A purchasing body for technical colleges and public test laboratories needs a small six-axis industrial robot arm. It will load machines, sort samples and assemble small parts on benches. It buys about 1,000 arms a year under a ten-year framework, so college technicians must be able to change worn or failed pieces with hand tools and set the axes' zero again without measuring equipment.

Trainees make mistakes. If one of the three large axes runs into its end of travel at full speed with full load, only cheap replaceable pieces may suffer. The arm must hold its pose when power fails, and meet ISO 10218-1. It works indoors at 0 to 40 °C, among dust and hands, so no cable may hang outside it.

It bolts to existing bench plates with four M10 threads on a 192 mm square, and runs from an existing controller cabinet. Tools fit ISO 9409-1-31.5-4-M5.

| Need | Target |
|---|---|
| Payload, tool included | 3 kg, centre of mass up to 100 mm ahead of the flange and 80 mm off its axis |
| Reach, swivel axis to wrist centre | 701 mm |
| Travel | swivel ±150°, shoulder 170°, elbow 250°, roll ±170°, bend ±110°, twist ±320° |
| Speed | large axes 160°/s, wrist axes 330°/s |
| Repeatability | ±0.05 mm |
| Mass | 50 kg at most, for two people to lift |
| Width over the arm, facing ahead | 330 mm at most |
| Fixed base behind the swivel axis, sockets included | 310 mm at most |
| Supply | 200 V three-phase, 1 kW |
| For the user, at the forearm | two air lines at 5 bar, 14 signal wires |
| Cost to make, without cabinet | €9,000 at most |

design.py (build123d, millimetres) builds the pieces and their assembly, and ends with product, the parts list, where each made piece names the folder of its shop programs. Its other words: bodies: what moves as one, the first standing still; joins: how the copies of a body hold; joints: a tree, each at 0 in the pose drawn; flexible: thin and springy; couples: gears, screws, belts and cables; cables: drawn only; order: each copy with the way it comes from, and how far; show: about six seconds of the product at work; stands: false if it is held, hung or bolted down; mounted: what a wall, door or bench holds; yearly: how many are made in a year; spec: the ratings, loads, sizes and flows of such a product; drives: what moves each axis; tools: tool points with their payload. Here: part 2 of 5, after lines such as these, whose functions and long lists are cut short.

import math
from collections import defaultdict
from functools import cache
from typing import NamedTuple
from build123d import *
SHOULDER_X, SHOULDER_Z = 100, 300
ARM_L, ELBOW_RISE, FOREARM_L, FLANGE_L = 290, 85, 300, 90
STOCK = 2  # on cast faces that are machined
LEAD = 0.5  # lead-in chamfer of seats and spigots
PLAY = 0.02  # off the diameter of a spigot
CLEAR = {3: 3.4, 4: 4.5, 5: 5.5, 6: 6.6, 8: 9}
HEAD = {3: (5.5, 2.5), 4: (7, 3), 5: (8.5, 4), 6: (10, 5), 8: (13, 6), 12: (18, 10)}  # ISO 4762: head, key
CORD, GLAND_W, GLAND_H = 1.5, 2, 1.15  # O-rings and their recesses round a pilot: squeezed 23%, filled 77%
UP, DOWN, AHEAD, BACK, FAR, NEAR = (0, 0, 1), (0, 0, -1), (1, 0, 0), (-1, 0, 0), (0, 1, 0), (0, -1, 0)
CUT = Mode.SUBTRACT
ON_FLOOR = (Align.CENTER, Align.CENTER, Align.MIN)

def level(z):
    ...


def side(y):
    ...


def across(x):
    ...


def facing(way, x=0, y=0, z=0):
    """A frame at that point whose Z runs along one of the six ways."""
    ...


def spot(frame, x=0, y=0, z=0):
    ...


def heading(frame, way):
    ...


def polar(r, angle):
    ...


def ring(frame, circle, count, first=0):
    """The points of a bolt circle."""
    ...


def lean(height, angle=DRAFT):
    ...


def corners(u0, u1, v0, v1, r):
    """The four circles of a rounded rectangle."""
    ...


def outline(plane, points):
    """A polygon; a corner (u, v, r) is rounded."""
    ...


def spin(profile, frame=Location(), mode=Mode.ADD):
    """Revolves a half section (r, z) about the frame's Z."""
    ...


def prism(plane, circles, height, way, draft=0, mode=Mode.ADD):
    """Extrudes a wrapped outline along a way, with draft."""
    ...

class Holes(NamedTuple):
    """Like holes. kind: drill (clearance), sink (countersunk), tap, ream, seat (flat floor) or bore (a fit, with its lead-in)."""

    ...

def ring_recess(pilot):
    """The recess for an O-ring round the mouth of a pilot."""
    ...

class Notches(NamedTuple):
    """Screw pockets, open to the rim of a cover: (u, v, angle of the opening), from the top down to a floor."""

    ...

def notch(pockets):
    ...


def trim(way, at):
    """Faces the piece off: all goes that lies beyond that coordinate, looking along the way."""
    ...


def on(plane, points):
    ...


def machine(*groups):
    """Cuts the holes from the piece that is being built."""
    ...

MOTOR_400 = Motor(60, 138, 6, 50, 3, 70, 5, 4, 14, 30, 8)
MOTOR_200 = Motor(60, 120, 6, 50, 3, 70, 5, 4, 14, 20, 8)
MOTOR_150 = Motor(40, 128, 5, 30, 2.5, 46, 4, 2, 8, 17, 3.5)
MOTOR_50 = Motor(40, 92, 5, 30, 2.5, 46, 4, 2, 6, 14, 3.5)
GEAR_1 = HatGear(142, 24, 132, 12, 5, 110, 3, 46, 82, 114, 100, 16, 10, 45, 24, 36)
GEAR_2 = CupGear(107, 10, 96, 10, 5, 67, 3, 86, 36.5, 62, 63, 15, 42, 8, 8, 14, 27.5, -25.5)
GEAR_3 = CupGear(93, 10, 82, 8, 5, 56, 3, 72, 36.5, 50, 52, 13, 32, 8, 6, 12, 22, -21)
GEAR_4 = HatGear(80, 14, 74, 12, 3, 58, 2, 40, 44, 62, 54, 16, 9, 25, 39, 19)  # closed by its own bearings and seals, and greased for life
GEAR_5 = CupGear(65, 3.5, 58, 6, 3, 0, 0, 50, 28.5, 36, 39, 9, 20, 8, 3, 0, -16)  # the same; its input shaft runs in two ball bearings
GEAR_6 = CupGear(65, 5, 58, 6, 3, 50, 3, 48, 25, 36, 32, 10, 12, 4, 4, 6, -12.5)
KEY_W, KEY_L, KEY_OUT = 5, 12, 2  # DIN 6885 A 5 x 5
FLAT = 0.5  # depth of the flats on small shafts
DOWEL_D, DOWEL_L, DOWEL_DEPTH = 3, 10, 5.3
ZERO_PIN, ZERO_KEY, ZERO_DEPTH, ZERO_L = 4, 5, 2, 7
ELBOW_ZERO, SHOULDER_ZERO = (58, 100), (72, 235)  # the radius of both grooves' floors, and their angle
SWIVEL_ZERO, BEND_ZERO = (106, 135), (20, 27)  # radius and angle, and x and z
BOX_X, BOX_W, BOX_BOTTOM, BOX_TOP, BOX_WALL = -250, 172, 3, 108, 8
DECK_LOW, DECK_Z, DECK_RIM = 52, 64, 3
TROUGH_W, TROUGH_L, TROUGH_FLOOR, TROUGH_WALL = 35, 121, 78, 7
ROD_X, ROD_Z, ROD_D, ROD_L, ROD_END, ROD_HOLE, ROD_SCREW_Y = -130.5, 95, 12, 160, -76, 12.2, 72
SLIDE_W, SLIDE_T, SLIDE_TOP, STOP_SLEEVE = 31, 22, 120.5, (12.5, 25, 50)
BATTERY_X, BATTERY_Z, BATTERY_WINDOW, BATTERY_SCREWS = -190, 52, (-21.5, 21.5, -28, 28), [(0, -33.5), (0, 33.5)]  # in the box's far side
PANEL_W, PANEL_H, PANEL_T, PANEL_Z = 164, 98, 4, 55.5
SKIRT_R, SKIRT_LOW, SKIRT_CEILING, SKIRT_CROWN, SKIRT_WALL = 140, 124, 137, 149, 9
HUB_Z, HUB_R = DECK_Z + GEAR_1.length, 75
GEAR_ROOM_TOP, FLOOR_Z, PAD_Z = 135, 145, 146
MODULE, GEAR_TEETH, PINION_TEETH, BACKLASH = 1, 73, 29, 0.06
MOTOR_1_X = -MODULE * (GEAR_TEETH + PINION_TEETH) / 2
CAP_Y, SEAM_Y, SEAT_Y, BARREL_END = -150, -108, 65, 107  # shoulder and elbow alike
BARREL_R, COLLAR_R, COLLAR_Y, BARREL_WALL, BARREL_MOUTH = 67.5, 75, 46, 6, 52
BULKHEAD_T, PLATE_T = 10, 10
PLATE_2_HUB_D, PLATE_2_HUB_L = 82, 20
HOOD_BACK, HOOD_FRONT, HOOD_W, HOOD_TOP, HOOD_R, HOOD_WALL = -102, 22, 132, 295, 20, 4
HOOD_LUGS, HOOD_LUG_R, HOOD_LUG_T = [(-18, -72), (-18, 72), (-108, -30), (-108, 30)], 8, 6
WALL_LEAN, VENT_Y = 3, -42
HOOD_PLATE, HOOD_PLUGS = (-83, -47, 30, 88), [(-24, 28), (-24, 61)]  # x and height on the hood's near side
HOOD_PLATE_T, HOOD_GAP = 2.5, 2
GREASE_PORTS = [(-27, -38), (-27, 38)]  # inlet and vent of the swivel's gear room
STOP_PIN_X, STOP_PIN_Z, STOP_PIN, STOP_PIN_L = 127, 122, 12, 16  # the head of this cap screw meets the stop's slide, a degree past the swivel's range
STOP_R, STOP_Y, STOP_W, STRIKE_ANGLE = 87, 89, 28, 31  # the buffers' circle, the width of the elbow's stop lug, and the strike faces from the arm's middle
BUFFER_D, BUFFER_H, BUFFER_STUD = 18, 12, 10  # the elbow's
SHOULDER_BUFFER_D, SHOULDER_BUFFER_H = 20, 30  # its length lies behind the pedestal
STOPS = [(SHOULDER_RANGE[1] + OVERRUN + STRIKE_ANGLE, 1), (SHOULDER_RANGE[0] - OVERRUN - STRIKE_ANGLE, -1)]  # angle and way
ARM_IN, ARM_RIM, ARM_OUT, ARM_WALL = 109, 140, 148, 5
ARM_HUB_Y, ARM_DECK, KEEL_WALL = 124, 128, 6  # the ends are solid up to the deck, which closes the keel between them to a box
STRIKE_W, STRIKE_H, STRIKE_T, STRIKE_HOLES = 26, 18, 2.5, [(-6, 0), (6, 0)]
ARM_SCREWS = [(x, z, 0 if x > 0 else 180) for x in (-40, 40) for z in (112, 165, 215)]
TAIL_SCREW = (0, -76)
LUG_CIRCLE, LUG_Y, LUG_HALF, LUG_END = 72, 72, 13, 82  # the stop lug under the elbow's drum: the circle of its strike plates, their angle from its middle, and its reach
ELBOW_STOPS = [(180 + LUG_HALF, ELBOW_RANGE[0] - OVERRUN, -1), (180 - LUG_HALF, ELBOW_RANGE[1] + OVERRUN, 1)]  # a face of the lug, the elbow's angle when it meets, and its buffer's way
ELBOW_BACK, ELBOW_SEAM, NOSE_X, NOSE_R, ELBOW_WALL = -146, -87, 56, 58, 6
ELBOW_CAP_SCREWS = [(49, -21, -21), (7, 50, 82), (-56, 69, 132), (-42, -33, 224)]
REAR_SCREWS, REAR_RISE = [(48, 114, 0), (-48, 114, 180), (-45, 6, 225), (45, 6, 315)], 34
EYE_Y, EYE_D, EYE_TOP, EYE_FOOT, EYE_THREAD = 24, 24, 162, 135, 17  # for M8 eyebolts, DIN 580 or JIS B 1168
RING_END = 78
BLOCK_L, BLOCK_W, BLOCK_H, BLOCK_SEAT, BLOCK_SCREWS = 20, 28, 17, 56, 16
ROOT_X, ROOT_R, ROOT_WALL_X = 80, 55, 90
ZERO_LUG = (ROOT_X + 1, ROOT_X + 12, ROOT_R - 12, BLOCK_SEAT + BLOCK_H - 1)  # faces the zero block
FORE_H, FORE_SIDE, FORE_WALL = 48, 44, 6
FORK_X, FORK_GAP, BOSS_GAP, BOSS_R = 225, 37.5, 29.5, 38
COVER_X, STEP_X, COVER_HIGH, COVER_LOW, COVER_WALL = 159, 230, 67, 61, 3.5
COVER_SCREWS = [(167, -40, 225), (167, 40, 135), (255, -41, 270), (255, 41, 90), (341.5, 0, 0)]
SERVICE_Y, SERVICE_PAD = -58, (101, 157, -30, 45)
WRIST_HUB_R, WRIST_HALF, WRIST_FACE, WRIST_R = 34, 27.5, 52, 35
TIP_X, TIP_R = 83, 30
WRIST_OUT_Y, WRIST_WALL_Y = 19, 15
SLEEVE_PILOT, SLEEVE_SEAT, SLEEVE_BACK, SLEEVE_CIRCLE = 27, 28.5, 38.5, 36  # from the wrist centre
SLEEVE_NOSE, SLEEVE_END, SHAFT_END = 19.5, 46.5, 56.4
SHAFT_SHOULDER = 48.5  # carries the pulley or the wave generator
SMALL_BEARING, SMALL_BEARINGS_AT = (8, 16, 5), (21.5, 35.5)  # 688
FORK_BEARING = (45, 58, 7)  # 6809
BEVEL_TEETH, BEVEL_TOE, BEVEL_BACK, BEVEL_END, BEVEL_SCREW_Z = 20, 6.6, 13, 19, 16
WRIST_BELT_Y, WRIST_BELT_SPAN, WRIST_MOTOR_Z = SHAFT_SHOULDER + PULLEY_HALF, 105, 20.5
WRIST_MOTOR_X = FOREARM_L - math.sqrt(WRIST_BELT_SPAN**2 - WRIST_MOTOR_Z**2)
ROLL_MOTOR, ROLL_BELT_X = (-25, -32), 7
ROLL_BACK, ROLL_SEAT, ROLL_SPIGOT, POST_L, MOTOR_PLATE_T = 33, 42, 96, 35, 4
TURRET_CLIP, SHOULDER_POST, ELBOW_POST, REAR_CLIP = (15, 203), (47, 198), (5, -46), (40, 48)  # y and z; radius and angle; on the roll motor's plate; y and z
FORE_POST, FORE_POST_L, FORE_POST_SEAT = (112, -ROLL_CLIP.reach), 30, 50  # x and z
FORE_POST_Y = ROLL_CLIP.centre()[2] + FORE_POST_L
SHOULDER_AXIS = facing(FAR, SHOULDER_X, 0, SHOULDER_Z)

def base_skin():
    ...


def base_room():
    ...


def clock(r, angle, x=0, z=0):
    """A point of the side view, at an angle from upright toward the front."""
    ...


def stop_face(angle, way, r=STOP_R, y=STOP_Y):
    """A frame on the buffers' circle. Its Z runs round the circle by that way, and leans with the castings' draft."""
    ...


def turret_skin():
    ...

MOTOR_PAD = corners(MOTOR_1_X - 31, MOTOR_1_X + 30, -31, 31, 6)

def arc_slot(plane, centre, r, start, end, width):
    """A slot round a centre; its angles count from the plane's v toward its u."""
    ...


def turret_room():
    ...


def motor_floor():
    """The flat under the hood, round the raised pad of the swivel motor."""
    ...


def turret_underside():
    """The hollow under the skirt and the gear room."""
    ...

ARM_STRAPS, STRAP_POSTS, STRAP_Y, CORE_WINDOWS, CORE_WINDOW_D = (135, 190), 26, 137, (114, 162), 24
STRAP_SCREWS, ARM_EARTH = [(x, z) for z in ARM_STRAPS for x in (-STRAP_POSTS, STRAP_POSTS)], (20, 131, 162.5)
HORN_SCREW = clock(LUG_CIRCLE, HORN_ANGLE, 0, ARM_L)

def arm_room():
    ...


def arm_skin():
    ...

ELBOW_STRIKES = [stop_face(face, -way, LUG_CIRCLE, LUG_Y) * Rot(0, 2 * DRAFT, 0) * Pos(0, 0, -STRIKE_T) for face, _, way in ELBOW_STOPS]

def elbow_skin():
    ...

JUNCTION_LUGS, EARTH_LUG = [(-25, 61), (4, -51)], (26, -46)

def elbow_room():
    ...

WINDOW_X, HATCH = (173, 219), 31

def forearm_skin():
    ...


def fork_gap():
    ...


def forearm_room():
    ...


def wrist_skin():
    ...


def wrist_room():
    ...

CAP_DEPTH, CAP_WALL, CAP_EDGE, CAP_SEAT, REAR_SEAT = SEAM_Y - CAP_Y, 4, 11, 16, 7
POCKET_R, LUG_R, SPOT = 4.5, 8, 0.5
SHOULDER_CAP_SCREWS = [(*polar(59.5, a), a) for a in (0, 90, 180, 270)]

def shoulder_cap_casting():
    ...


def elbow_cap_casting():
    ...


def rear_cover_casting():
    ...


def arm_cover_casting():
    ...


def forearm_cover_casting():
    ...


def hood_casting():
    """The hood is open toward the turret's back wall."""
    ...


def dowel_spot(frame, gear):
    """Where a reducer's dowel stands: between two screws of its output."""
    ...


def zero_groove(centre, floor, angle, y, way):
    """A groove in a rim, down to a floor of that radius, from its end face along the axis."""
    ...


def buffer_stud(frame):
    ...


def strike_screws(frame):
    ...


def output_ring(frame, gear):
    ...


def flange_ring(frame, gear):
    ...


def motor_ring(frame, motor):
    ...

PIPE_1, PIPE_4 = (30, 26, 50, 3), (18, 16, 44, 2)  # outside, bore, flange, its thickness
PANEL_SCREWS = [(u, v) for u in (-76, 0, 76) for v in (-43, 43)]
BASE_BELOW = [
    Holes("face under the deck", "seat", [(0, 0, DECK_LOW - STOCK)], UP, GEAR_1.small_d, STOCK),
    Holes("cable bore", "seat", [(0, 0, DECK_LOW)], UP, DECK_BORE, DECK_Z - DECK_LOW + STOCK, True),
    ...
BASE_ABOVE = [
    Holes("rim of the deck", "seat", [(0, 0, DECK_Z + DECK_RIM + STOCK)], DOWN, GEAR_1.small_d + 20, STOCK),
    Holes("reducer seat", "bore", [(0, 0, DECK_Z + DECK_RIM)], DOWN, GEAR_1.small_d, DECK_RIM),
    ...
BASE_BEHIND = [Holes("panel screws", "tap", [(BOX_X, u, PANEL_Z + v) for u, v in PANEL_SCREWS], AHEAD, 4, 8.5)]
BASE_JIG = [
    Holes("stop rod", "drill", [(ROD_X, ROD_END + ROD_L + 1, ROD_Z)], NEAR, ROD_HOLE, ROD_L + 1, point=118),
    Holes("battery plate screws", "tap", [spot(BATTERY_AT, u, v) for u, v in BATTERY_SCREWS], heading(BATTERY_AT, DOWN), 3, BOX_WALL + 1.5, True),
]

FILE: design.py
@cache
def make_base():
    with BuildPart() as base:
        add(base_skin())
        add(base_room(), mode=CUT)
        trim(DOWN, 0)
        trim(BACK, BOX_X)
        machine(*BASE_BELOW, *BASE_ABOVE, *BASE_BEHIND, *BASE_JIG)
    return base.part


SEAL_1, SEAL_5, SEAL_6 = (30, 40, 7), (8, 16, 4), (40, 50, 4)  # lip seals of the swivel pipe, the cross shaft and the flange
PINION_ROOM, PINION_FLOOR = MODULE * (PINION_TEETH + 5), HUB_Z + GEAR_1.pilot_h + 1.5
BUFFERS = [Pos(SHOULDER_X, 0, SHOULDER_Z) * stop_face(angle, way) * Pos(0, 0, SHOULDER_BUFFER_H) * Rot(180, 0, 0) for angle, way in STOPS]
SWIVEL_PILOT = Holes("reducer pilot", "bore", [(0, 0, HUB_Z)], UP, GEAR_1.pilot, PINION_FLOOR + 0.5 - HUB_Z)  # runs past the floor of the pinion's room
MOTOR_1_PILOT = Holes("motor pilot", "bore", [(MOTOR_1_X, 0, PAD_Z)], DOWN, MOTOR_400.pilot, MOTOR_400.pilot_h + 0.5)
VENT_Z = SHOULDER_Z + BARREL_R + 0.5
TURRET_BELOW = [
    SWIVEL_PILOT,
    ring_recess(SWIVEL_PILOT),
    Holes("way of the cable pipe", "seat", [(0, 0, GEAR_ROOM_TOP)], UP, PIPE_1[0] + 3, FLOOR_Z - GEAR_ROOM_TOP, True),
    Holes("seal seat", "bore", [(0, 0, GEAR_ROOM_TOP)], UP, SEAL_1[1], SEAL_1[2]),
    Holes("reducer screws", "tap", flange_ring(Pos(0, 0, HUB_Z), GEAR_1), UP, 5, 12),
    Holes("stop face", "seat", [(STOP_PIN_X, 0, STOP_PIN_Z - STOCK)], UP, 2 * STOP_PIN + 6, STOCK),
    Holes("stop screw", "tap", [(STOP_PIN_X, 0, STOP_PIN_Z)], UP, STOP_PIN, STOP_PIN_L + 3),
    Holes("zeroing hole", "ream", [(*polar(*SWIVEL_ZERO), SKIRT_CEILING)], UP, ZERO_PIN, SKIRT_CROWN - SKIRT_CEILING, True),
]
TURRET_ABOVE = [
    Holes("pinion room", "seat", [(MOTOR_1_X, 0, PAD_Z)], DOWN, PINION_ROOM, PAD_Z - PINION_FLOOR),
    MOTOR_1_PILOT,
    ring_recess(MOTOR_1_PILOT),
    Holes("motor screws", "tap", motor_ring(Pos(MOTOR_1_X, 0, PAD_Z), MOTOR_400), DOWN, 5, 13),
    Holes("hood screws", "tap", on(level(FLOOR_Z), HOOD_LUGS), DOWN, 4, 10),
    Holes("grease ports", "tap", on(level(FLOOR_Z), GREASE_PORTS), DOWN, 6, FLOOR_Z - GEAR_ROOM_TOP, True),
    Holes("vent spot face", "seat", [(SHOULDER_X, VENT_Y, VENT_Z + 2)], DOWN, 19, 2),
    Holes("vent", "tap", [(SHOULDER_X, VENT_Y, VENT_Z)], DOWN, 10, BARREL_WALL, True),
]
TURRET_FAR = [
    Holes("motor plate seat", "seat", [(SHOULDER_X, SEAT_Y + STOCK, SHOULDER_Z)], NEAR, GEAR_2.flange_d + 1, STOCK),
    Holes("motor plate pilot", "bore", [(SHOULDER_X, SEAT_Y, SHOULDER_Z)], NEAR, PLATE_2_HUB_D, BULKHEAD_T, True),
    Holes("reducer screws", "tap", flange_ring(SHOULDER_AXIS * Pos(0, 0, SEAT_Y), GEAR_2), NEAR, 5, BULKHEAD_T, True),
    Holes("post for the clip", "tap", on(side(SEAT_Y), [clock(*SHOULDER_POST, SHOULDER_X, SHOULDER_Z)]), NEAR, 4, BULKHEAD_T, True),
]
TURRET_GROOVE = zero_groove((SHOULDER_X, SHOULDER_Z), *SHOULDER_ZERO, BARREL_END, NEAR)
TURRET_CLIP_AT = Pos(HOOD_FRONT - lean(TURRET_CLIP[1] - FLOOR_Z, WALL_LEAN), *TURRET_CLIP) * Rot(0, -WALL_LEAN, 0) * Location(Plane((0, 0, 0), x_dir=DOWN, z_dir=BACK))
TURRET_JIG = [*map(buffer_stud, BUFFERS), Holes("clip screw", "tap", [spot(TURRET_CLIP_AT)], heading(TURRET_CLIP_AT, DOWN), 4, 8)]
TURRET_NEAR = [Holes("cap screws", "tap", [(SHOULDER_X + u, SEAM_Y, SHOULDER_Z + v) for u, v, _ in SHOULDER_CAP_SCREWS], FAR, 4, 10)]


@cache
def make_turret():
    with BuildPart() as turret:
        add(turret_skin())
        add([turret_room(), turret_underside(), motor_floor()], mode=CUT)
        trim(DOWN, HUB_Z)
        prism(level(PAD_Z), [(u, v, r + 0.5) for u, v, r in MOTOR_PAD], STOCK + 1, UP, mode=CUT)
        prism(side(BARREL_END), [(SHOULDER_X, SHOULDER_Z, COLLAR_R + 1)], STOCK + 1, FAR, mode=CUT)
        prism(side(SEAM_Y), [(SHOULDER_X, SHOULDER_Z, BARREL_R + 3)], STOCK + 1, NEAR, mode=CUT)
        machine(*TURRET_BELOW, *TURRET_ABOVE, *TURRET_FAR, *TURRET_NEAR, TURRET_GROOVE, *TURRET_JIG)
    return turret.part


INLET_RING, VENT_RING = (16, CORD), (6, 1)  # O-rings round the grease ways of the lower arm's hubs: bore and cord


def ring_seat(name, at, size):
    return Holes(f"O-ring recess, {name}", "seat", [at], FAR, size[0] + 2 * size[1], size[1] * GLAND_H / CORD)


def hub_holes(z, gear):
    """The lower arm's holes for one reducer: those made from the cover's side, and those from the barrel's."""
    seat, top = SEAT_Y + PLATE_T + gear.length, facing(FAR, 0, ARM_HUB_Y, z)
    outer = [
        Holes("hub face", "seat", [(0, ARM_RIM, z)], NEAR, gear.out_d, ARM_RIM - ARM_HUB_Y),
        Holes("hub screws", "drill", output_ring(top, gear), NEAR, CLEAR[gear.out_screw], ARM_HUB_Y - ARM_IN, True),
        Holes("grease inlet and vent", "tap", [(x, ARM_HUB_Y, z) for x in (0, gear.vent)], NEAR, 6, ARM_HUB_Y - ARM_IN + STOCK, True),
    ]
    inner = [
        Holes("face toward the reducer", "seat", [(0, ARM_IN - STOCK, z)], FAR, gear.body_d + 6, STOCK),
        Holes("reducer pilot", "bore", [(0, ARM_IN, z)], FAR, gear.out_d, seat - ARM_IN),
        ring_seat("inlet", (0, seat, z), INLET_RING),
        ring_seat("vent", (gear.vent, seat, z), VENT_RING),
        Holes("dowel", "ream", dowel_spot(facing(FAR, 0, seat, z), gear), FAR, DOWEL_D, 6),
    ]
    return outer, inner


ROOT_HUB, TIP_HUB = hub_holes(0, GEAR_2), hub_holes(ARM_L, GEAR_3)
LOOP_SLOTS = [((0, 0), 56.5, 128, 245, 20), ((0, ARM_L), 44.5, 315, 475, 18)]  # the harness rolls through these
ARM_BOSSES = [Holes("strap screws", "tap", on(side(STRAP_Y), STRAP_SCREWS), NEAR, 4, 8), Holes("earth screw", "tap", [ARM_EARTH], NEAR, 4, ARM_EARTH[1] - ARM_DECK + KEEL_WALL, True)]
ARM_OUTER = [
    *ROOT_HUB[0],
    *TIP_HUB[0],
    Holes("cover screws", "tap", on(side(ARM_RIM), [*ARM_SCREWS, TAIL_SCREW, HORN_SCREW]), NEAR, 4, 10),
    *[Holes(f"faces for the {holes.name}", "seat", [(x, y + STOCK, z) for x, y, z in holes.at], NEAR, 12, STOCK) for holes in ARM_BOSSES],
    *ARM_BOSSES,
]
ARM_INNER = [*ROOT_HUB[1], *TIP_HUB[1]]
ARM_GROOVES = [zero_groove((0, z), *zero, ARM_IN, FAR) for z, zero in ((0, SHOULDER_ZERO), (ARM_L, ELBOW_ZERO))]
STRIKES = [stop_face(way * STRIKE_ANGLE, way) * Pos(0, 0, -STRIKE_T) for _, way in STOPS]
ELBOW_BUFFERS = [Pos(0, 0, ARM_L) * stop_face(face - at, way, LUG_CIRCLE, LUG_Y) * Pos(0, 0, -BUFFER_H) for face, at, way in ELBOW_STOPS]
ARM_JIG = [*map(strike_screws, STRIKES), *map(buffer_stud, ELBOW_BUFFERS)]


@cache
def make_lower_arm():
    with BuildPart() as arm:
        add(arm_skin())
        add(arm_room(), mode=CUT)
        trim(FAR, ARM_RIM)
        for slot in LOOP_SLOTS:
            extrude(arc_slot(side(ARM_IN - 1), *slot), ARM_RIM - ARM_IN + 2, dir=FAR, mode=CUT)
        machine(*ARM_OUTER, *ARM_INNER, *ARM_GROOVES, *ARM_JIG)
    return arm.part


RING_CIRCLE, RING_SCREWS = 105, 6
ELBOW_FAR = [
    Holes("motor plate seat", "bore", [(0, SEAT_Y + 4, 0)], NEAR, GEAR_3.flange_d, 4),
    Holes("reducer screws", "tap", flange_ring(facing(FAR, y=SEAT_Y), GEAR_3), NEAR, 5, BULKHEAD_T, True),
]
ELBOW_NEAR = [Holes("cap, bracket and earth screws", "tap", on(side(SEAM_Y), [*ELBOW_CAP_SCREWS, *JUNCTION_LUGS, EARTH_LUG]), FAR, 4, 10)]
ELBOW_AHEAD = [
    Holes("roll housing pilot", "bore", [(NOSE_X, 0, ELBOW_RISE)], BACK, ROLL_SPIGOT, 15, True),
    Holes("roll housing screws", "tap", ring(facing(AHEAD, NOSE_X, 0, ELBOW_RISE), RING_CIRCLE, RING_SCREWS), BACK, 4, 8.5),
]
ELBOW_BEHIND = [Holes("cover and clip screws", "tap", on(across(ELBOW_SEAM), [*REAR_SCREWS, REAR_CLIP]), AHEAD, 4, 10)]
ELBOW_ABOVE = [Holes("lifting eyes", "tap", [(0, y, EYE_TOP) for y in (-EYE_Y, EYE_Y)], DOWN, 8, EYE_THREAD)]
ELBOW_GROOVE = zero_groove((0, 0), *ELBOW_ZERO, BARREL_END, NEAR)
ELBOW_JIG = [*map(strike_screws, ELBOW_STRIKES)]


@cache
def make_elbow_housing():
    with BuildPart() as elbow:
        add(elbow_skin())
        add(elbow_room(), mode=CUT)
        trim(FAR, BARREL_END)
        trim(NEAR, SEAM_Y)
        trim(BACK, ELBOW_SEAM)
        trim(UP, EYE_TOP)
        prism(across(NOSE_X), [(0, ELBOW_RISE, NOSE_R + 4)], STOCK + 1, AHEAD, mode=CUT)
        machine(*ELBOW_FAR, *ELBOW_NEAR, *ELBOW_AHEAD, *ELBOW_BEHIND, *ELBOW_ABOVE, ELBOW_GROOVE, *ELBOW_JIG)
    return elbow.part


BELT_SLANT = math.degrees(math.asin(WRIST_MOTOR_Z / WRIST_BELT_SPAN))
GEAR_5_AT = facing(NEAR, FOREARM_L, FORE_SIDE + GEAR_5.flange_t) * Rot(0, 0, 30 - BELT_SLANT)
PLATE_EARS = [(28, -WRIST_MOTOR_Z), (-32, -6)]  # of a wrist motor's plate, rearward and outward from the motor: the front one lies on the prong, midway between the belt's runs
USER_SOCKET = (130, -5)
FITTING_PLATE, FITTING_SCREWS, FITTINGS = (106, 152, 19, 42), [(111, 37), (147, 37), (129, 24)], [(119, 30), (139, 30)]
LID_W, LID_H, LID_T, LID_SCREWS = 66, 86, 1.5, [(y, z) for y in (-20, 20) for z in (-37, 37)]
ROLL_OUT_X, ROOT_BORE = ROLL_SEAT + GEAR_4.length, 36
FORE_EARTH = (167.5, FORE_SIDE, -11)  # on the bare face under the far cover


def side_screws(way):
    """Tapped holes of one side of the forearm: the cover's and the motor plate's."""
    ears = [(WRIST_MOTOR_X - u, way * (WRIST_MOTOR_Z + v)) for u, v in PLATE_EARS]
    groups = (("cover screws in the corners", COVER_SCREWS[:2], 14), ("cover and motor plate screws", COVER_SCREWS[2:] + ears, 10))
    return [Holes(name, "tap", on(side(way * FORE_SIDE), points), (0, -way, 0), 3, depth) for name, points, depth in groups]


FORE_FAR = [
    Holes("bend reducer seat", "bore", [(FOREARM_L, FORE_SIDE, 0)], NEAR, GEAR_5.body_d, FORE_SIDE - BOSS_GAP, True),
    *side_screws(1),
    Holes("bend reducer screws", "tap", flange_ring(GEAR_5_AT * Pos(0, 0, GEAR_5.flange_t), GEAR_5), NEAR, 3, 8),
    Holes("earth screw", "tap", [FORE_EARTH], NEAR, 4, FORE_WALL + 1, True),
    Holes("seat for the post's screw", "seat", on(side(FORE_POST_SEAT + 4), [FORE_POST]), NEAR, 8, 4),
    Holes("post's screw", "drill", on(side(FORE_POST_SEAT), [FORE_POST]), NEAR, CLEAR[4], FORE_POST_SEAT - FORE_POST_Y, True),
]
FORE_NEAR = [
    Holes("bearing seat", "bore", [(FOREARM_L, -FORE_SIDE, 0)], FAR, FORK_BEARING[1] + PLAY, FORE_SIDE - BOSS_GAP, True),  # with room for retaining compound
    *side_screws(-1),
    Holes("zeroing hole", "ream", on(side(-FORE_SIDE), [(FOREARM_L + BEND_ZERO[0], BEND_ZERO[1])]), FAR, ZERO_PIN, FORE_SIDE - BOSS_GAP, True),
    Holes("air ways", "drill", on(side(SERVICE_Y), FITTINGS), FAR, 7, 19, True),
    Holes("fitting plate screws", "tap", on(side(SERVICE_Y), FITTING_SCREWS), FAR, 3, 7),
    Holes("user socket", "tap", on(side(SERVICE_Y), [USER_SOCKET]), FAR, 20, 13.5, True),
]
FORE_BEHIND = [
    Holes("reducer pilot", "bore", [(ROOT_X, 0, 0)], AHEAD, GEAR_4.small_d, ROLL_OUT_X - ROOT_X),
    Holes("seat of the cable pipe", "bore", [(ROLL_OUT_X, 0, 0)], AHEAD, PIPE_4[2], PIPE_4[3]),
    Holes("cable bore", "seat", [(ROLL_OUT_X, 0, 0)], AHEAD, ROOT_BORE, ROOT_WALL_X + STOCK - ROLL_OUT_X, True),
    Holes("root screws", "drill", output_ring(facing(AHEAD, ROLL_OUT_X), GEAR_4), AHEAD, CLEAR[3], ROOT_WALL_X + STOCK - ROLL_OUT_X, True),
    Holes("dowel", "ream", dowel_spot(facing(AHEAD, ROLL_OUT_X), GEAR_4), AHEAD, DOWEL_D, DOWEL_DEPTH),
]
FORE_GROOVE = Holes("zeroing groove", "seat", [(ROOT_X, 0, ZERO_LUG[3] - ZERO_DEPTH + ZERO_KEY / 2)], AHEAD, ZERO_KEY, ZERO_LUG[1] + 1 - ROOT_X)
BACK_FACE = Holes("face for the screw heads", "seat", [(ROOT_WALL_X, 0, 0)], AHEAD, GEAR_4.small_circle + 7, STOCK + 1)
FORE_DRAIN = (140, 23, -FORE_H)
FORE_JIG = [Holes("lid screws", "tap", on(across(FORK_X), LID_SCREWS), BACK, 3, FORK_X - WINDOW_X[1], True), Holes("drain plug", "tap", [FORE_DRAIN], UP, 6, FORE_WALL + 1, True)]


@cache
def make_forearm():
    with BuildPart() as forearm:
        add(forearm_skin())
        add([forearm_room(), fork_gap()], mode=CUT)
        trim(BACK, ROOT_X)
        trim(NEAR, SERVICE_Y)
        for way in (FAR, NEAR):
            extrude(outline(side(way[1] * FORE_SIDE), [(COVER_X - 1, -60), (360, -60), (360, 60), (COVER_X - 1, 60)]), 20, dir=way, mode=CUT)
        machine(*FORE_FAR, *FORE_NEAR, *FORE_BEHIND, FORE_GROOVE, BACK_FACE, *FORE_JIG)
    return forearm.part


WRIST_RAW = WRIST_HALF + STOCK + 6
WRIST_FAR = [
    Holes("side face", "seat", [(0, WRIST_RAW, 0)], NEAR, 2 * BOSS_R + 4, WRIST_RAW - WRIST_HALF),
    Holes("reducer room", "seat", [(0, WRIST_HALF, 0)], NEAR, GEAR_5.body_d + 2, WRIST_HALF - WRIST_OUT_Y - 2),
    Holes("reducer pilot", "bore", [(0, WRIST_OUT_Y + 2, 0)], NEAR, GEAR_5.out_d, 2),
    Holes("reducer screws", "drill", output_ring(facing(NEAR, y=WRIST_OUT_Y), GEAR_5), NEAR, CLEAR[3], WRIST_OUT_Y - WRIST_WALL_Y + STOCK, True),
    Holes("dowel", "ream", dowel_spot(facing(NEAR, y=WRIST_OUT_Y), GEAR_5), NEAR, DOWEL_D, DOWEL_DEPTH),
]

WRIST_NEAR = [
    Holes("side face", "seat", [(0, -WRIST_RAW, 0)], FAR, 2 * BOSS_R + 4, WRIST_RAW - SLEEVE_SEAT),
    Holes("relief round the bearing's land", "seat", [(0, -SLEEVE_SEAT, 0)], FAR, 2 * BOSS_R + 4, SLEEVE_SEAT - WRIST_HALF, island=FORK_BEARING[0] + 3),
    Holes("sleeve bore", "bore", [(0, -SLEEVE_SEAT, 0)], FAR, SLEEVE_PILOT, SLEEVE_SEAT + WRIST_WALL_Y),
    Holes("sleeve screws", "tap", ring(facing(NEAR, y=-SLEEVE_SEAT), SLEEVE_CIRCLE, 4, 45), FAR, 3, 7),
    Holes("zeroing hole", "ream", on(side(-WRIST_HALF), [BEND_ZERO]), FAR, ZERO_PIN, 5),
]
WRIST_AHEAD = [
    Holes("reducer pilot", "bore", [(WRIST_FACE, 0, 0)], BACK, GEAR_6.pilot, WRIST_FACE - SLEEVE_SEAT),
    Holes("sleeve bore", "bore", [(SLEEVE_SEAT, 0, 0)], BACK, SLEEVE_PILOT, SLEEVE_SEAT - 4),
    Holes("sleeve screws", "tap", ring(facing(AHEAD, SLEEVE_SEAT), SLEEVE_CIRCLE, 4, 45), BACK, 3, 7),
    Holes("nose screws", "tap", flange_ring(facing(AHEAD, WRIST_FACE), GEAR_6), BACK, 3, 7),
]
WRIST_VENT = (38, 0, 1 - WRIST_HUB_R)  # grease goes in behind the bevels, through the twist shaft's open bearings, and out here
WRIST_JIG = [
    Holes("grease inlet", "tap", [(-WRIST_HUB_R, 0, 0)], AHEAD, 6, WRIST_HUB_R - SLEEVE_PILOT / 2 + 0.5, True),
    Holes("grease vent", "tap", [(*WRIST_VENT[:2], -WRIST_HUB_R)], UP, 6, WRIST_HUB_R - GEAR_6.pilot / 2 + 0.5, True),
]


@cache
def make_wrist_body():
    with BuildPart() as wrist:
        add(wrist_skin())
        add(wrist_room(), mode=CUT)
        trim(AHEAD, WRIST_FACE)
        machine(*WRIST_FAR, *WRIST_NEAR, *WRIST_AHEAD, *WRIST_JIG)
    return wrist.part


def cover_holes(points, size, height):
    return Holes("screw holes", "drill", on(level(0), points), UP, CLEAR[size], height, True)


def finished(casting, *holes):
    """A cover with its rim faced and its holes."""
    with BuildPart() as cover:
        add(casting.skin)
        add(casting.room, mode=CUT)
        trim(DOWN, 0)
        machine(*holes)
    return cover.part


def sunk(points, size, top, seat):
    """A counterbore from a cover's top down to a seat, and the screw's hole under it."""
    return [Holes("counterbores", "seat", on(level(top), points), DOWN, 8 if size == 4 else 6, top - seat), cover_holes(points, size, seat)]


SHOULDER_CAP_HOLES = sunk(SHOULDER_CAP_SCREWS, 4, CAP_SEAT + SPOT, CAP_SEAT)
ELBOW_CAP_HOLES = sunk(ELBOW_CAP_SCREWS, 4, CAP_SEAT + SPOT, CAP_SEAT)
REAR_HOLES = sunk(REAR_SCREWS, 4, REAR_SEAT + SPOT, REAR_SEAT)
ARM_COVER_HOLES = sunk([*ARM_SCREWS, TAIL_SCREW, (-HORN_SCREW[0], HORN_SCREW[1])], 4, ARM_OUT - ARM_RIM, 3.5)
FORE_COVER_HOLES = sunk(COVER_SCREWS[:2], 3, COVER_HIGH - FORE_SIDE, 18) + sunk(COVER_SCREWS[2:], 3, COVER_LOW - FORE_SIDE, 14)


@cache
def make_shoulder_cap():
    return finished(shoulder_cap_casting(), *SHOULDER_CAP_HOLES)


@cache
def make_elbow_cap():
    return finished(elbow_cap_casting(), *ELBOW_CAP_HOLES)


@cache
def make_rear_cover():
    return finished(rear_cover_casting(), *REAR_HOLES)


@cache
def make_arm_cover():
    return finished(arm_cover_casting(), *ARM_COVER_HOLES)


@cache
def make_forearm_cover():
    return finished(forearm_cover_casting(), *FORE_COVER_HOLES)


HOOD_SIDE = Pos(0, -HOOD_W / 2, -STOCK) * Rot(89, 0, 0) * Pos(0, STOCK, 0)
HOOD_PLATE_SCREWS = [(u, v) for u, v, _ in corners(*HOOD_PLATE, 5)]
HOOD_HOLES = [Holes("spot faces", "seat", on(level(HOOD_LUG_T), HOOD_LUGS), DOWN, 11, 1), cover_holes(HOOD_LUGS, 4, HOOD_LUG_T - 1)]
HOOD_JIG = [
    Holes("plate screws", "tap", [spot(HOOD_SIDE, u, v) for u, v in HOOD_PLATE_SCREWS], heading(HOOD_SIDE, DOWN), 3, HOOD_WALL + 0.5, True),
    Holes("spare ports", "tap", [spot(HOOD_SIDE, u, v) for u, v in HOOD_PLUGS], heading(HOOD_SIDE, DOWN), 10, HOOD_WALL + 0.5, True),
    Holes("spare socket hole", "drill", [spot(HOOD_SIDE, sum(HOOD_PLATE[:2]) / 2, sum(HOOD_PLATE[2:]) / 2)], heading(HOOD_SIDE, DOWN), 22, HOOD_WALL + 0.5, True),
]


@cache
def make_hood():
    return finished(hood_casting(), *HOOD_HOLES, *HOOD_JIG)


# ================================================================ Turned pieces: half sections (r, z), outside and inside, from the small end of z
def tube_section(outside, inside):
    return outside + inside[::-1]


def turned(outside, inside, *holes):
    with BuildPart() as piece:
        spin(tube_section(outside, inside))
        machine(*holes)
    return piece.part


def spigot(d, z, way):
    """The chamfered end of a shaft at z; way is 1 at the lower end and -1 at the upper."""
    return [(d / 2 - LEAD, z), (d / 2, z + way * LEAD)][::way]


def mouth(d, z, way):
    return [(d / 2 + LEAD, z), (d / 2, z + way * LEAD)][::way]


def gland(d, z, way):
    """A pilot's mouth, recessed for an O-ring."""
    return [(d / 2 + GLAND_W, z), (d / 2 + GLAND_W, z + way * GLAND_H), (d / 2, z + way * GLAND_H)][::way]


def pipe_section(d, bore, flange, t, length):
    """The flange is bonded into its seat and lies 0.1 under the reducer's face."""
    end = spigot(d, length, -1) if d - bore > 4 * LEAD else [(d / 2, length)]
    return [(flange / 2 - 0.05, 0), (flange / 2 - 0.05, t - 0.1), (d / 2, t - 0.1), *end], [*mouth(bore, 0, 1), *mouth(bore, length, -1)]


SWIVEL_PIPE = pipe_section(*PIPE_1, FLOOR_Z + 3 - DECK_Z + PIPE_1[3])
ROLL_PIPE = pipe_section(*PIPE_4, ROLL_OUT_X + PIPE_4[3] - ROLL_SEAT + GEAR_4.shaft_l + 3)


@cache
def make_swivel_pipe():
    return turned(*SWIVEL_PIPE)


@cache
def make_roll_pipe():
    return turned(*ROLL_PIPE)


def plate_inside(gear, motor, back):
    step = PLATE_T - gear.pilot_h - 0.5
    return [*gland(motor.pilot, back, 1), (motor.pilot / 2, step), (gear.pilot / 2, step), *gland(gear.pilot, PLATE_T, -1)]


def plate_holes(gear, motor, back):
    return [Holes("reducer screws", "drill", flange_ring(Location(), gear), UP, CLEAR[gear.screw], PLATE_T, True),
            Holes("motor screws", "tap", motor_ring(Pos(0, 0, back), motor), UP, motor.screw, 11 if back else PLATE_T, not back)]


SHOULDER_PLATE = ([*spigot(PLATE_2_HUB_D - PLAY, -PLATE_2_HUB_L, 1), ((PLATE_2_HUB_D - PLAY) / 2, 0), (GEAR_2.flange_d / 2, 0), *spigot(GEAR_2.flange_d, PLATE_T, -1)],
                  plate_inside(GEAR_2, MOTOR_400, -PLATE_2_HUB_L))
ELBOW_PLATE = ([*spigot(GEAR_3.flange_d - PLAY, 0, 1), *spigot(GEAR_3.flange_d - PLAY, PLATE_T, -1)], plate_inside(GEAR_3, MOTOR_200, 0))
SHOULDER_PLATE_HOLES, ELBOW_PLATE_HOLES = plate_holes(GEAR_2, MOTOR_400, -PLATE_2_HUB_L), plate_holes(GEAR_3, MOTOR_200, 0)


@cache
def make_shoulder_motor_plate():
    return turned(*SHOULDER_PLATE, *SHOULDER_PLATE_HOLES)


@cache
def make_elbow_motor_plate():
    return turned(*ELBOW_PLATE, *ELBOW_PLATE_HOLES)


ROLL_HOUSING = (
    [*spigot(ROLL_SPIGOT - 6, ROLL_BACK, 1), (ROLL_SPIGOT / 2 - 3, NOSE_X - 10), *spigot(ROLL_SPIGOT - PLAY, NOSE_X - 10, 1), ((ROLL_SPIGOT - PLAY) / 2, NOSE_X), (NOSE_R, NOSE_X), (NOSE_R, RING_END - 1.5), (NOSE_R - 1.5, RING_END)],
    [(15, ROLL_BACK), (15, ROLL_SEAT - 2.5), (GEAR_4.pilot / 2, ROLL_SEAT - 2.5), *mouth(GEAR_4.pilot, ROLL_SEAT, -1), (GEAR_4.flange_d / 2 + 1.5, ROLL_SEAT), *mouth(GEAR_4.flange_d + 3, RING_END, -1)],
)
POSTS, POST_HEX, POST_STUD = [polar(33, angle) for angle in (150, 180, 300, 330)], 8, 8
BLOCK_X = (NOSE_X + RING_END) / 2
ROLL_HOUSING_BEHIND = [
    Holes("reducer screws", "tap", flange_ring(Pos(0, 0, ROLL_BACK), GEAR_4), UP, 3, ROLL_SEAT - ROLL_BACK, True),
    Holes("post screws", "tap", on(level(ROLL_BACK), POSTS), UP, 4, ROLL_SEAT - ROLL_BACK, True),
]
RING_SEATS = Holes("counterbores", "seat", ring(Pos(0, 0, RING_END), RING_CIRCLE, RING_SCREWS), DOWN, 7.5, 4.5)
ROLL_HOUSING_AHEAD = [RING_SEATS, Holes("screw holes", "drill", RING_SEATS.floors, DOWN, CLEAR[4], RING_END - NOSE_X - RING_SEATS.depth, True)]
ROLL_HOUSING_ABOVE = [Holes("block screws", "tap", [(x, BLOCK_SEAT, BLOCK_X) for x in (-BLOCK_SCREWS / 2, BLOCK_SCREWS / 2)], NEAR, 4, 9)]


@cache
def make_roll_housing():
    with BuildPart() as housing:
        spin(tube_section(*ROLL_HOUSING))
        trim(FAR, BLOCK_SEAT)
        machine(*ROLL_HOUSING_BEHIND, *ROLL_HOUSING_AHEAD, *ROLL_HOUSING_ABOVE)
    return housing.part


BLOCK_SEATS = Holes("counterbores", "seat", [(0, y, BLOCK_H) for y in (-BLOCK_SCREWS / 2, BLOCK_SCREWS / 2)], DOWN, 7.5, 5)
BLOCK_HOLES = [BLOCK_SEATS, Holes("screw holes", "drill", BLOCK_SEATS.floors, DOWN, CLEAR[4], BLOCK_H - BLOCK_SEATS.depth, True)]
BLOCK_OUTLINE, BLOCK_KEY = corners(-BLOCK_L / 2, BLOCK_L / 2, -BLOCK_W / 2, BLOCK_W / 2, 3), (ZERO_KEY, 3)


@cache
def make_zero_block():
    """The roll axis is zeroed by a key that lies in its slot and in the groove of the forearm's lug."""
    with BuildPart() as block:
        prism(level(0), BLOCK_OUTLINE, BLOCK_H, UP)
        with Locations((0, 0, BLOCK_H - BLOCK_KEY[1])):
            Box(BLOCK_L, *BLOCK_KEY, align=ON_FLOOR, mode=CUT)
        machine(*BLOCK_HOLES)
    return block.part


SLIDE_OUTLINE = corners(-SLIDE_W / 2, SLIDE_W / 2, TROUGH_FLOOR + 2 - ROD_Z, SLIDE_TOP - ROD_Z, 3)
SLIDE_BORE = Holes("bore for the rod", "drill", [(0, 0, SLIDE_T)], DOWN, ROD_HOLE, SLIDE_T, True)


@cache
def make_stop_slide():
    """It stands up out of the trough, whose sides keep it from turning on its rod"""
    with BuildPart() as slide:
        prism(level(0), SLIDE_OUTLINE, SLIDE_T, UP)
        machine(SLIDE_BORE)
    return slide.part


BEARING_END, CLIP_GROOVE = SLEEVE_SEAT + FORK_BEARING[2] + 0.1, (16.8, 1.1)  # for a snap ring SB 16
FORK_JOURNAL = FORK_BEARING[0] + 0.009  # k5
CLIP_Z = SMALL_BEARINGS_AT[1] + SMALL_BEARING[2]
SEAL_5_Z = SLEEVE_END - LEAD - SEAL_5[2]
SLEEVE = (
    [*spigot(SLEEVE_PILOT - PLAY, SLEEVE_NOSE, 1), ((SLEEVE_PILOT - PLAY) / 2, SLEEVE_SEAT), *spigot(FORK_JOURNAL, SLEEVE_SEAT, 1), (FORK_JOURNAL / 2, BEARING_END), (24, BEARING_END), (24, SLEEVE_BACK),
     (11, SLEEVE_BACK), *spigot(22, SLEEVE_END, -1)],
    [(7, SLEEVE_NOSE), (7, SMALL_BEARINGS_AT[0]), (SMALL_BEARING[1] / 2, SMALL_BEARINGS_AT[0]), *mouth(SMALL_BEARING[1], SLEEVE_END, -1)],
)
SLEEVE_HOLES = Holes("screw holes", "drill", ring(Pos(0, 0, SLEEVE_BACK), SLEEVE_CIRCLE, 4, 45), DOWN, CLEAR[3], SLEEVE_BACK - SLEEVE_SEAT, True)


@cache
def make_bevel_sleeve():
    with BuildPart() as sleeve:
        spin(tube_section(*SLEEVE))
        prism(level(CLIP_Z), [(0, 0, CLIP_GROOVE[0] / 2)], CLIP_GROOVE[1], UP, mode=CUT)
        machine(SLEEVE_HOLES)
    return sleeve.part


STUB, JOURNAL, COLLAR = MOTOR_50.shaft - PLAY, SMALL_BEARING[0] + 0.009, 9.6  # the journals are m5
BEVEL_SHAFT = [*spigot(STUB, BEVEL_TOE + 1, 1), (STUB / 2, BEVEL_END), *spigot(JOURNAL, BEVEL_END, 1), (JOURNAL / 2, SMALL_BEARINGS_AT[0] + SMALL_BEARING[2]), (COLLAR / 2, SMALL_BEARINGS_AT[0] + SMALL_BEARING[2]),
               (COLLAR / 2, SMALL_BEARINGS_AT[1]), (JOURNAL / 2, SMALL_BEARINGS_AT[1]), *spigot(JOURNAL, SHAFT_SHOULDER, -1), (STUB / 2, SHAFT_SHOULDER), *spigot(STUB, SHAFT_END, -1)]
SHAFT_FLATS = [(BEVEL_SCREW_Z - 2.5, BEVEL_SCREW_Z + 2.5), (SHAFT_SHOULDER, SHAFT_END + 1)]
SHAFT_THREAD = Holes("end screw", "tap", [(0, 0, SHAFT_END)], DOWN, 3, 7.5)


def flat(d, z0, z1, angle=0):
    """Mills a flat on the X side of a shaft."""
    with Locations(Rot(0, 0, angle) * Pos(d / 2 - FLAT + d / 2, 0, z0)):
        Box(d, d, z1 - z0, align=ON_FLOOR, mode=CUT)


@cache
def make_bevel_shaft():
    with BuildPart() as shaft:
        spin([(0, BEVEL_TOE + 1), *BEVEL_SHAFT, (0, SHAFT_END)])
        for z0, z1 in SHAFT_FLATS:
            flat(MOTOR_50.shaft, z0, z1)
        machine(SHAFT_THREAD)
    return shaft.part


NOSE_SEAT, NOSE_STEP = WRIST_FACE + 10, WRIST_FACE + GEAR_6.flange_t
NOSE = ([(WRIST_R, WRIST_FACE + 0.2), (WRIST_R, NOSE_SEAT - 2), (TIP_R, TIP_X - 1), (TIP_R - 1, TIP_X)],
        [(GEAR_6.flange_d / 2 + 0.2, WRIST_FACE + 0.2), (GEAR_6.flange_d / 2 + 0.2, NOSE_STEP), *mouth(GEAR_6.body_d, NOSE_STEP, 1), (GEAR_6.body_d / 2, TIP_X - SEAL_6[2]), (SEAL_6[1] / 2, TIP_X - SEAL_6[2]),
         (SEAL_6[1] / 2, TIP_X)])
NOSE_HOLES = Holes("screw holes", "drill", flange_ring(Pos(0, 0, NOSE_SEAT), GEAR_6), DOWN, CLEAR[3], NOSE_SEAT - NOSE_STEP, True)
NOSE_POCKETS = Notches([(x, y, math.degrees(math.atan2(y, x))) for x, y, _ in NOSE_HOLES.at], 6, NOSE_SEAT, TIP_X, 10)


@cache
def make_wrist_nose():
    with BuildPart() as nose:
        spin(tube_section(*NOSE))
        notch(NOSE_POCKETS)
        machine(NOSE_HOLES)
    return nose.part


# ISO 9409-1-31.5-4-M5: the bore is 6 deep above the screw heads, and the pilot stands 7 proud
TOOL_D, TOOL_BORE, TOOL_CIRCLE, TOOL_PIN, TOOL_FLOOR = 40, 20, 31.5, 5, 3
TWIST_OUT_X = WRIST_FACE + GEAR_6.length
TOOL_FLANGE = ([*spigot(TOOL_D, TWIST_OUT_X - 2, 1), *spigot(TOOL_D, FLANGE_L, -1)],
               [*mouth(GEAR_6.out_d, TWIST_OUT_X - 2, 1), (GEAR_6.out_d / 2, TWIST_OUT_X), (0, TWIST_OUT_X), (0, TWIST_OUT_X + TOOL_FLOOR), (TOOL_BORE / 2, TWIST_OUT_X + TOOL_FLOOR), *mouth(TOOL_BORE, FLANGE_L, -1)])
TOOL_HOLES = [
    Holes("reducer screws", "drill", output_ring(Pos(0, 0, TWIST_OUT_X + TOOL_FLOOR), GEAR_6), DOWN, CLEAR[4], TOOL_FLOOR, True),
    Holes("tool screws", "tap", ring(Pos(0, 0, FLANGE_L), TOOL_CIRCLE, 4, 45), DOWN, 5, 8),
    Holes("tool pin", "ream", ring(Pos(0, 0, FLANGE_L), TOOL_CIRCLE, 1, 90), DOWN, TOOL_PIN, 6),
]
TOOL_DOWEL = Holes("dowel", "ream", dowel_spot(Pos(0, 0, TWIST_OUT_X), GEAR_6), UP, DOWEL_D, DOWEL_DEPTH)


@cache
def make_tool_flange():
    return turned(*TOOL_FLANGE, *TOOL_HOLES, TOOL_DOWEL)


# ---------------------------------------------------------------- Gears
def set_screw_hole(size, r_out, r_in, z, angle=0):
    return Holes("set screw", "tap", [(*polar(r_out, angle), z)], (*polar(-1, angle), 0), size, r_out - r_in + 0.6, True)


def flank(teeth, backlash, steps=5):
    """Radius and half angle of a tooth of the 20 degree involute, from root to tip."""
    pitch = MODULE * teeth / 2
    base, involute = pitch * math.cos(math.radians(20)), lambda a: math.tan(a) - a
    half = lambda r: math.degrees((math.pi * MODULE / 2 - backlash) / (2 * pitch) + involute(math.radians(20)) - involute(math.acos(min(base / r, 1))))
    root, tip = pitch - 1.25 * MODULE, pitch + MODULE
    return [(r, half(r)) for r in (root + (tip - root) * k / (steps - 1) for k in range(steps))]


def spur(teeth, plane):
    """Gear teeth, with the middle of a gap on X."""
    side_of, step = flank(teeth, BACKLASH, 3), 360 / teeth
    rising = [polar(r, step / 2 - a) for r, a in side_of]
    falling = [polar(r, step / 2 + a) for r, a in side_of[::-1]]
    with BuildLine() as tooth:
        ThreePointArc(*rising)
        Line(rising[-1], falling[0])
        ThreePointArc(*falling)
        Line(falling[-1], polar(side_of[0][0], 1.5 * step - side_of[0][1]))
    with BuildSketch(plane) as sketch:
        make_face([edge.rotate(Axis.Z, k * step) for k in range(teeth) for edge in tooth.edges()])
    return sketch.sketch


GEAR_W, GEAR_HUB, PINION_W, PINION_HUB = 11, (60, 8), 13, (26, 8)
GEAR_SCREWS = [set_screw_hole(4, GEAR_HUB[0] / 2, GEAR_1.shaft / 2, -GEAR_HUB[1] / 2, angle) for angle in (0, 90)]
PINION_SCREW = set_screw_hole(4, PINION_HUB[0] / 2, MOTOR_400.shaft / 2, -PINION_HUB[1] / 2, 180)
KEYWAY_TO = MOTOR_400.shaft / 2 + KEY_OUT + 0.3


def gear_blank(teeth, width, hub, bore):
    d, length = hub
    return [*spigot(d, -length, 1), (d / 2, 0), (MODULE * (teeth / 2 + 1), 0), (MODULE * (teeth / 2 + 1), width)], [*mouth(bore, -length, 1), *mouth(bore, width, -1)]


GEAR_BLANK, PINION_BLANK = gear_blank(GEAR_TEETH, GEAR_W, GEAR_HUB, GEAR_1.shaft), gear_blank(PINION_TEETH, PINION_W, PINION_HUB, MOTOR_400.shaft)


def toothed(teeth, width, blank):
    outside, inside = blank
    extrude(spur(teeth, level(0)), width)
    spin([(0, outside[0][1]), *outside[:3], (0, 0)])
    spin([(0, inside[0][1]), *inside, (0, width)], mode=CUT)


def keyway(z0, z1):
    with Locations((KEYWAY_TO / 2, 0, z0)):
        Box(KEYWAY_TO, KEY_W, z1 - z0, align=ON_FLOOR, mode=CUT)


@cache
def make_swivel_gear():
    with BuildPart() as gear:
        toothed(GEAR_TEETH, GEAR_W, GEAR_BLANK)
        machine(*GEAR_SCREWS)
    return gear.part


@cache
def make_swivel_pinion():
    with BuildPart() as pinion:
        toothed(PINION_TEETH, PINION_W, PINION_BLANK)
        keyway(-PINION_HUB[1], PINION_W)
        machine(PINION_SCREW)
    return pinion.part


# ================================================================ Sheet pieces: a laser-cut blank, then drilled and tapped
class Sheet(NamedTuple):
    thickness: float
    rim: list
    cuts: list = []  # wrapped outlines
    taps: dict = {}  # thread: points
    sinks: list = []  # for M3 countersunk screws

    @property
    def holes(self):
        groups = [(f"M{d} holes", "tap", points, d) for d, points in self.taps.items()] + [("countersunk holes", "sink", self.sinks, CLEAR[3])] * bool(self.sinks)
        return [Holes(name, kind, on(level(self.thickness), points), DOWN, d, self.thickness, True) for name, kind, points, d in groups]


def rounds(points, d):
    return [[(u, v, d / 2)] for u, v, *_ in points]


def slots(points, d, angle, travel):
    du, dv = polar(travel / 2, angle)
    return [[(u - du, v - dv, d / 2), (u + du, v + dv, d / 2)] for u, v in points]


def cut_out(sheet):
    with BuildPart() as piece:
        prism(level(0), sheet.rim, sheet.thickness, UP)
        for opening in sheet.cuts:
            prism(level(0), opening, sheet.thickness, UP, mode=CUT)
        machine(*sheet.holes)
    return piece.part


# The panel and all on it
class Shell(NamedTuple):
    """An MS3102 socket: its back, its square flange, its holes and its coupling thread."""

    back: float
    flange: float
    holes: float
    thread: float


SHELL_20, SHELL_28 = Shell(29, 38, 29.4, 31.8), Shell(41.3, 50.8, 39.7, 44.5)
SIGNAL_IN, USER_IN, POWER_IN = (-54, 18), (54, 18), (0, -6)  # the plugs' coupling nuts, 37.3 and 50 across, stand 15 apart and 24 above the floor
SOCKETS = {SIGNAL_IN: SHELL_20, USER_IN: SHELL_20, POWER_IN: SHELL_28}
AIR_INLETS, EARTH_BAR_V = [(46, -28), (62, -28)], 29
BOARD_W, BOARD_H, BOARD_T, BOARD_V, BOARD_HOLES, BOARD_GAP = 36, 30, 1.6, 12, [(-14, 11), (14, 11)], 5
PACK_V, PACK_SCREWS = -16, [(-10, 0), (10, 0)]
BAR_W, BAR_T, BAR_PITCH = 10, 6, 9
BAR_WAYS, BAR_SCREWS = [(BAR_PITCH * (k - 2.5), 0) for k in range(6)], [(way * BAR_PITCH * 3.5, 0) for way in (-1, 1)]


def square(u, v, size):
    return [(u + a * size / 2, v + b * size / 2) for a in (-1, 1) for b in (-1, 1)]


def moved(points, du=0, dv=0):
    return [(u + du, v + dv) for u, v in points]


SOCKET_SCREWS = [p for (u, v), shell in SOCKETS.items() for p in square(u, v, shell.holes)]
PANEL = Sheet(PANEL_T, corners(-PANEL_W / 2, PANEL_W / 2, -PANEL_H / 2, PANEL_H / 2, 4),
              [*rounds(PANEL_SCREWS, CLEAR[4]), *[[(u, v, shell.back / 2 + 0.3)] for (u, v), shell in SOCKETS.items()]],
              {3: SOCKET_SCREWS, 4: moved(BAR_SCREWS, 0, EARTH_BAR_V), 5: AIR_INLETS})
BATTERY_PLATE = Sheet(PANEL_T, corners(-26, 26, -39, 39, 4), rounds(BATTERY_SCREWS + moved(PACK_SCREWS, 0, PACK_V), CLEAR[3]), {3: moved(BOARD_HOLES, 0, BOARD_V)})
HOOD_LID = Sheet(HOOD_PLATE_T, corners(*HOOD_PLATE, 4), rounds(HOOD_PLATE_SCREWS, CLEAR[3]))
STRIKE_PLATE = Sheet(STRIKE_T, corners(-STRIKE_W / 2, STRIKE_W / 2, -STRIKE_H / 2, STRIKE_H / 2, 2), sinks=STRIKE_HOLES)
AIR_PLATE = Sheet(PANEL_T, corners(*FITTING_PLATE, 5), rounds(FITTING_SCREWS, CLEAR[3]), {5: FITTINGS})
FORK_LID = Sheet(LID_T, corners(-LID_W / 2, LID_W / 2, -LID_H / 2, LID_H / 2, 6), rounds(LID_SCREWS, CLEAR[3]))
STRAP_ENDS = [(-STRAP_POSTS, 0), (STRAP_POSTS, 0)]
STRAP = Sheet(LID_T, [(u, v, 6.5) for u, v in STRAP_ENDS], rounds(STRAP_ENDS, CLEAR[4]))


class Coupler(NamedTuple):
    """A latched plug and socket that snaps into the junction plate: its x and z there, its size, and how far it stands out on either side."""

    x: float
    z: float
    width: float
    length: float
    inside: float
    outside: float

    def opening(self, grow=0):
        return -self.width / 2 - grow, self.width / 2 + grow, -self.length / 2 - EAR_L - grow, self.length / 2 + EAR_L + grow


EAR_L, EAR_T, BARB = 2, 0.8, 0.6
USER_COUPLER, POWER_COUPLER, SIGNAL_COUPLER = Coupler(-58, 8, 7, 25, 12, 13), Coupler(-45, 14, 10, 52, 18, 15), Coupler(-32, 14, 7, 43, 12, 13)
JUNCTION_PLATE = Sheet(LID_T, [(*JUNCTION_LUGS[1], 5.5), (14, 16, -35), (*JUNCTION_LUGS[0], 5.5), (-60, 46, 4), (-62, -12, 3), (*ELBOW_CAP_SCREWS[3][:2], -10.5)],
                       rounds(JUNCTION_LUGS, CLEAR[4]) + [[(c.x + u, c.z + v, r) for u, v, r in corners(*c.opening(0.15), 0.3)] for c in (USER_COUPLER, POWER_COUPLER, SIGNAL_COUPLER)])
MOTOR_EARS = [p[:2] for p in motor_ring(Location(), MOTOR_50)]
WRIST_MOTOR_PLATE = Sheet(MOTOR_PLATE_T, [(*PLATE_EARS[0], 5), (16, 16, 4), (-16, 16, 4), (*PLATE_EARS[1], 5), (-16, -16, 4)],
                          rounds([(0, 0)], MOTOR_50.pilot + 0.2) + slots(PLATE_EARS, CLEAR[3], 0, 2), {4: MOTOR_EARS})
ROLL_EARS = [(ROLL_MOTOR[0] + v, ROLL_MOTOR[1] - u) for u, v in MOTOR_EARS]
ROLL_SLANT = math.degrees(math.atan2(-ROLL_MOTOR[1], -ROLL_MOTOR[0]))
ROLL_MOTOR_PLATE = Sheet(MOTOR_PLATE_T, [(*POSTS[3], 6), (0, 0, -13), (*POSTS[0], 6), (*ROLL_EARS[1], 5), (ROLL_MOTOR[0] - 12, ROLL_MOTOR[1] - 12, 8), (*ROLL_EARS[0], 5), (*ELBOW_POST, 6)],
                         rounds([ROLL_MOTOR], MOTOR_150.pilot + 0.2) + slots(POSTS, CLEAR[4], ROLL_SLANT, 3), {4: [*ROLL_EARS, ELBOW_POST]})
GUARD_GRIP, GUARD_GAP = 2, 13  # under the reducer's diameter; half the angle of the opening


def loop_guard(gear):
    """An open ring that is sprung onto a reducer and covers its screw heads, so that the harness's loop rolls on acetal"""
    inner, outer, r = (gear.body_d - GUARD_GRIP) / 2, (gear.flange_d - GUARD_GRIP) / 2 - 0.5, 1.5
    ends = [(*polar(outer - r + 0.1, -GUARD_GAP), r), (*polar(inner + r + 0.1, -GUARD_GAP), r)]
    return Sheet(LID_T, [(0, 0, outer), *ends, (0, 0, -inner), *[(u, -v, r) for u, v, r in ends[::-1]]])


@cache
def make_shoulder_loop_guard():
    return cut_out(loop_guard(GEAR_2))


@cache
def make_elbow_loop_guard():
    return cut_out(loop_guard(GEAR_3))


@cache
def make_connector_panel():
    return cut_out(PANEL)


@cache
def make_battery_plate():
    return cut_out(BATTERY_PLATE)


@cache
def make_hood_plate():
    return cut_out(HOOD_LID)


@cache
def make_strike_plate():
    return cut_out(STRIKE_PLATE)


@cache
def make_air_plate():
    return cut_out(AIR_PLATE)


@cache
def make_fork_lid():
    return cut_out(FORK_LID)


@cache
def make_harness_strap():
    return cut_out(STRAP)


@cache
def make_junction_plate():
    return cut_out(JUNCTION_PLATE)


@cache
def make_wrist_motor_plate():
    return cut_out(WRIST_MOTOR_PLATE)


@cache
def make_roll_motor_plate():
    return cut_out(ROLL_MOTOR_PLATE)


BOARD_HOLE_D = 3.2


@cache
def make_battery_board():
    return cut_out(Sheet(BOARD_T, corners(-BOARD_W / 2, BOARD_W / 2, -BOARD_H / 2, BOARD_H / 2, 1.5), rounds(BOARD_HOLES, BOARD_HOLE_D)))


# ================================================================ Bought pieces, simply, to their sizes
GAP = 0.05  # between the fixed and the turning part of a bought unit


def stations(motor):
    """Where a motor's stator ends and its brake ends, and where its two sockets stand (side, z)."""
    return -0.64 * motor.length, -0.85 * motor.length, [(-motor.square / 5, -0.6 * motor.length), (motor.square / 5, -0.8 * motor.length)]


def motor_case(motor, z0, z1):
    """A length of the square case, with its corners relieved for the screws."""
    half = motor.square / 2
    prism(level(z0), corners(-half, half, -half, half, half / 5), z1 - z0, UP)
    for x, y, _ in ring(Location(), motor.circle, 4, 45):
        prism(level(z0), [(x, y, HEAD[motor.screw][0] / 2 + 0.6), (1.3 * x, 1.3 * y, HEAD[motor.screw][0] / 2 + 3)], z1 - z0, UP, mode=CUT)


def motor_socket(motor, y, z):
    with Locations((motor.square / 2 + motor.socket / 2, y, z)):
        Box(motor.socket, motor.square / 4, 8)


@cache
def make_stator(motor):
    """Flange, case, windings and bearings."""
    end, _, sockets = stations(motor)
    half, bore = motor.square / 2, motor.shaft / 2 + GAP
    with BuildPart() as stator:
        motor_case(motor, end, -motor.flange)
        prism(level(-motor.flange), corners(-half, half, -half, half, half / 7), motor.flange, UP)
        spin([(0, 0), ((motor.pilot - PLAY) / 2, 0), *spigot(motor.pilot - PLAY, motor.pilot_h, -1), (0, motor.pilot_h)])
        motor_socket(motor, *sockets[0])
        spin([(0, end), (bore, end), (bore, end + 8), (0.56 * half, end + 8), (0.56 * half, -12), (bore, -12), (bore, motor.pilot_h), (0, motor.pilot_h)], mode=CUT)
        machine(Holes("screw holes", "drill", motor_ring(Location(), motor), DOWN, CLEAR[motor.screw], motor.flange, True))
    return stator.part


@cache
def make_brake(motor):
    start, end, sockets = stations(motor)
    bore, disc = motor.shaft / 2 + 1, 0.3 * motor.square + 1
    with BuildPart() as brake:
        motor_case(motor, end, start)
        motor_socket(motor, *sockets[1])
        spin([(0, end), (bore, end), (bore, start - 6), (disc, start - 6), (disc, start), (0, start)], mode=CUT)
    return brake.part


@cache
def make_encoder(motor):
    _, start, _ = stations(motor)
    r = 0.42 * motor.square
    with BuildPart() as encoder:
        spin([(r - 2, start), (r, start), (r, -motor.length, 2), (0, -motor.length), (0, 5 - motor.length), (r - 2, 5 - motor.length)])
    return encoder.part
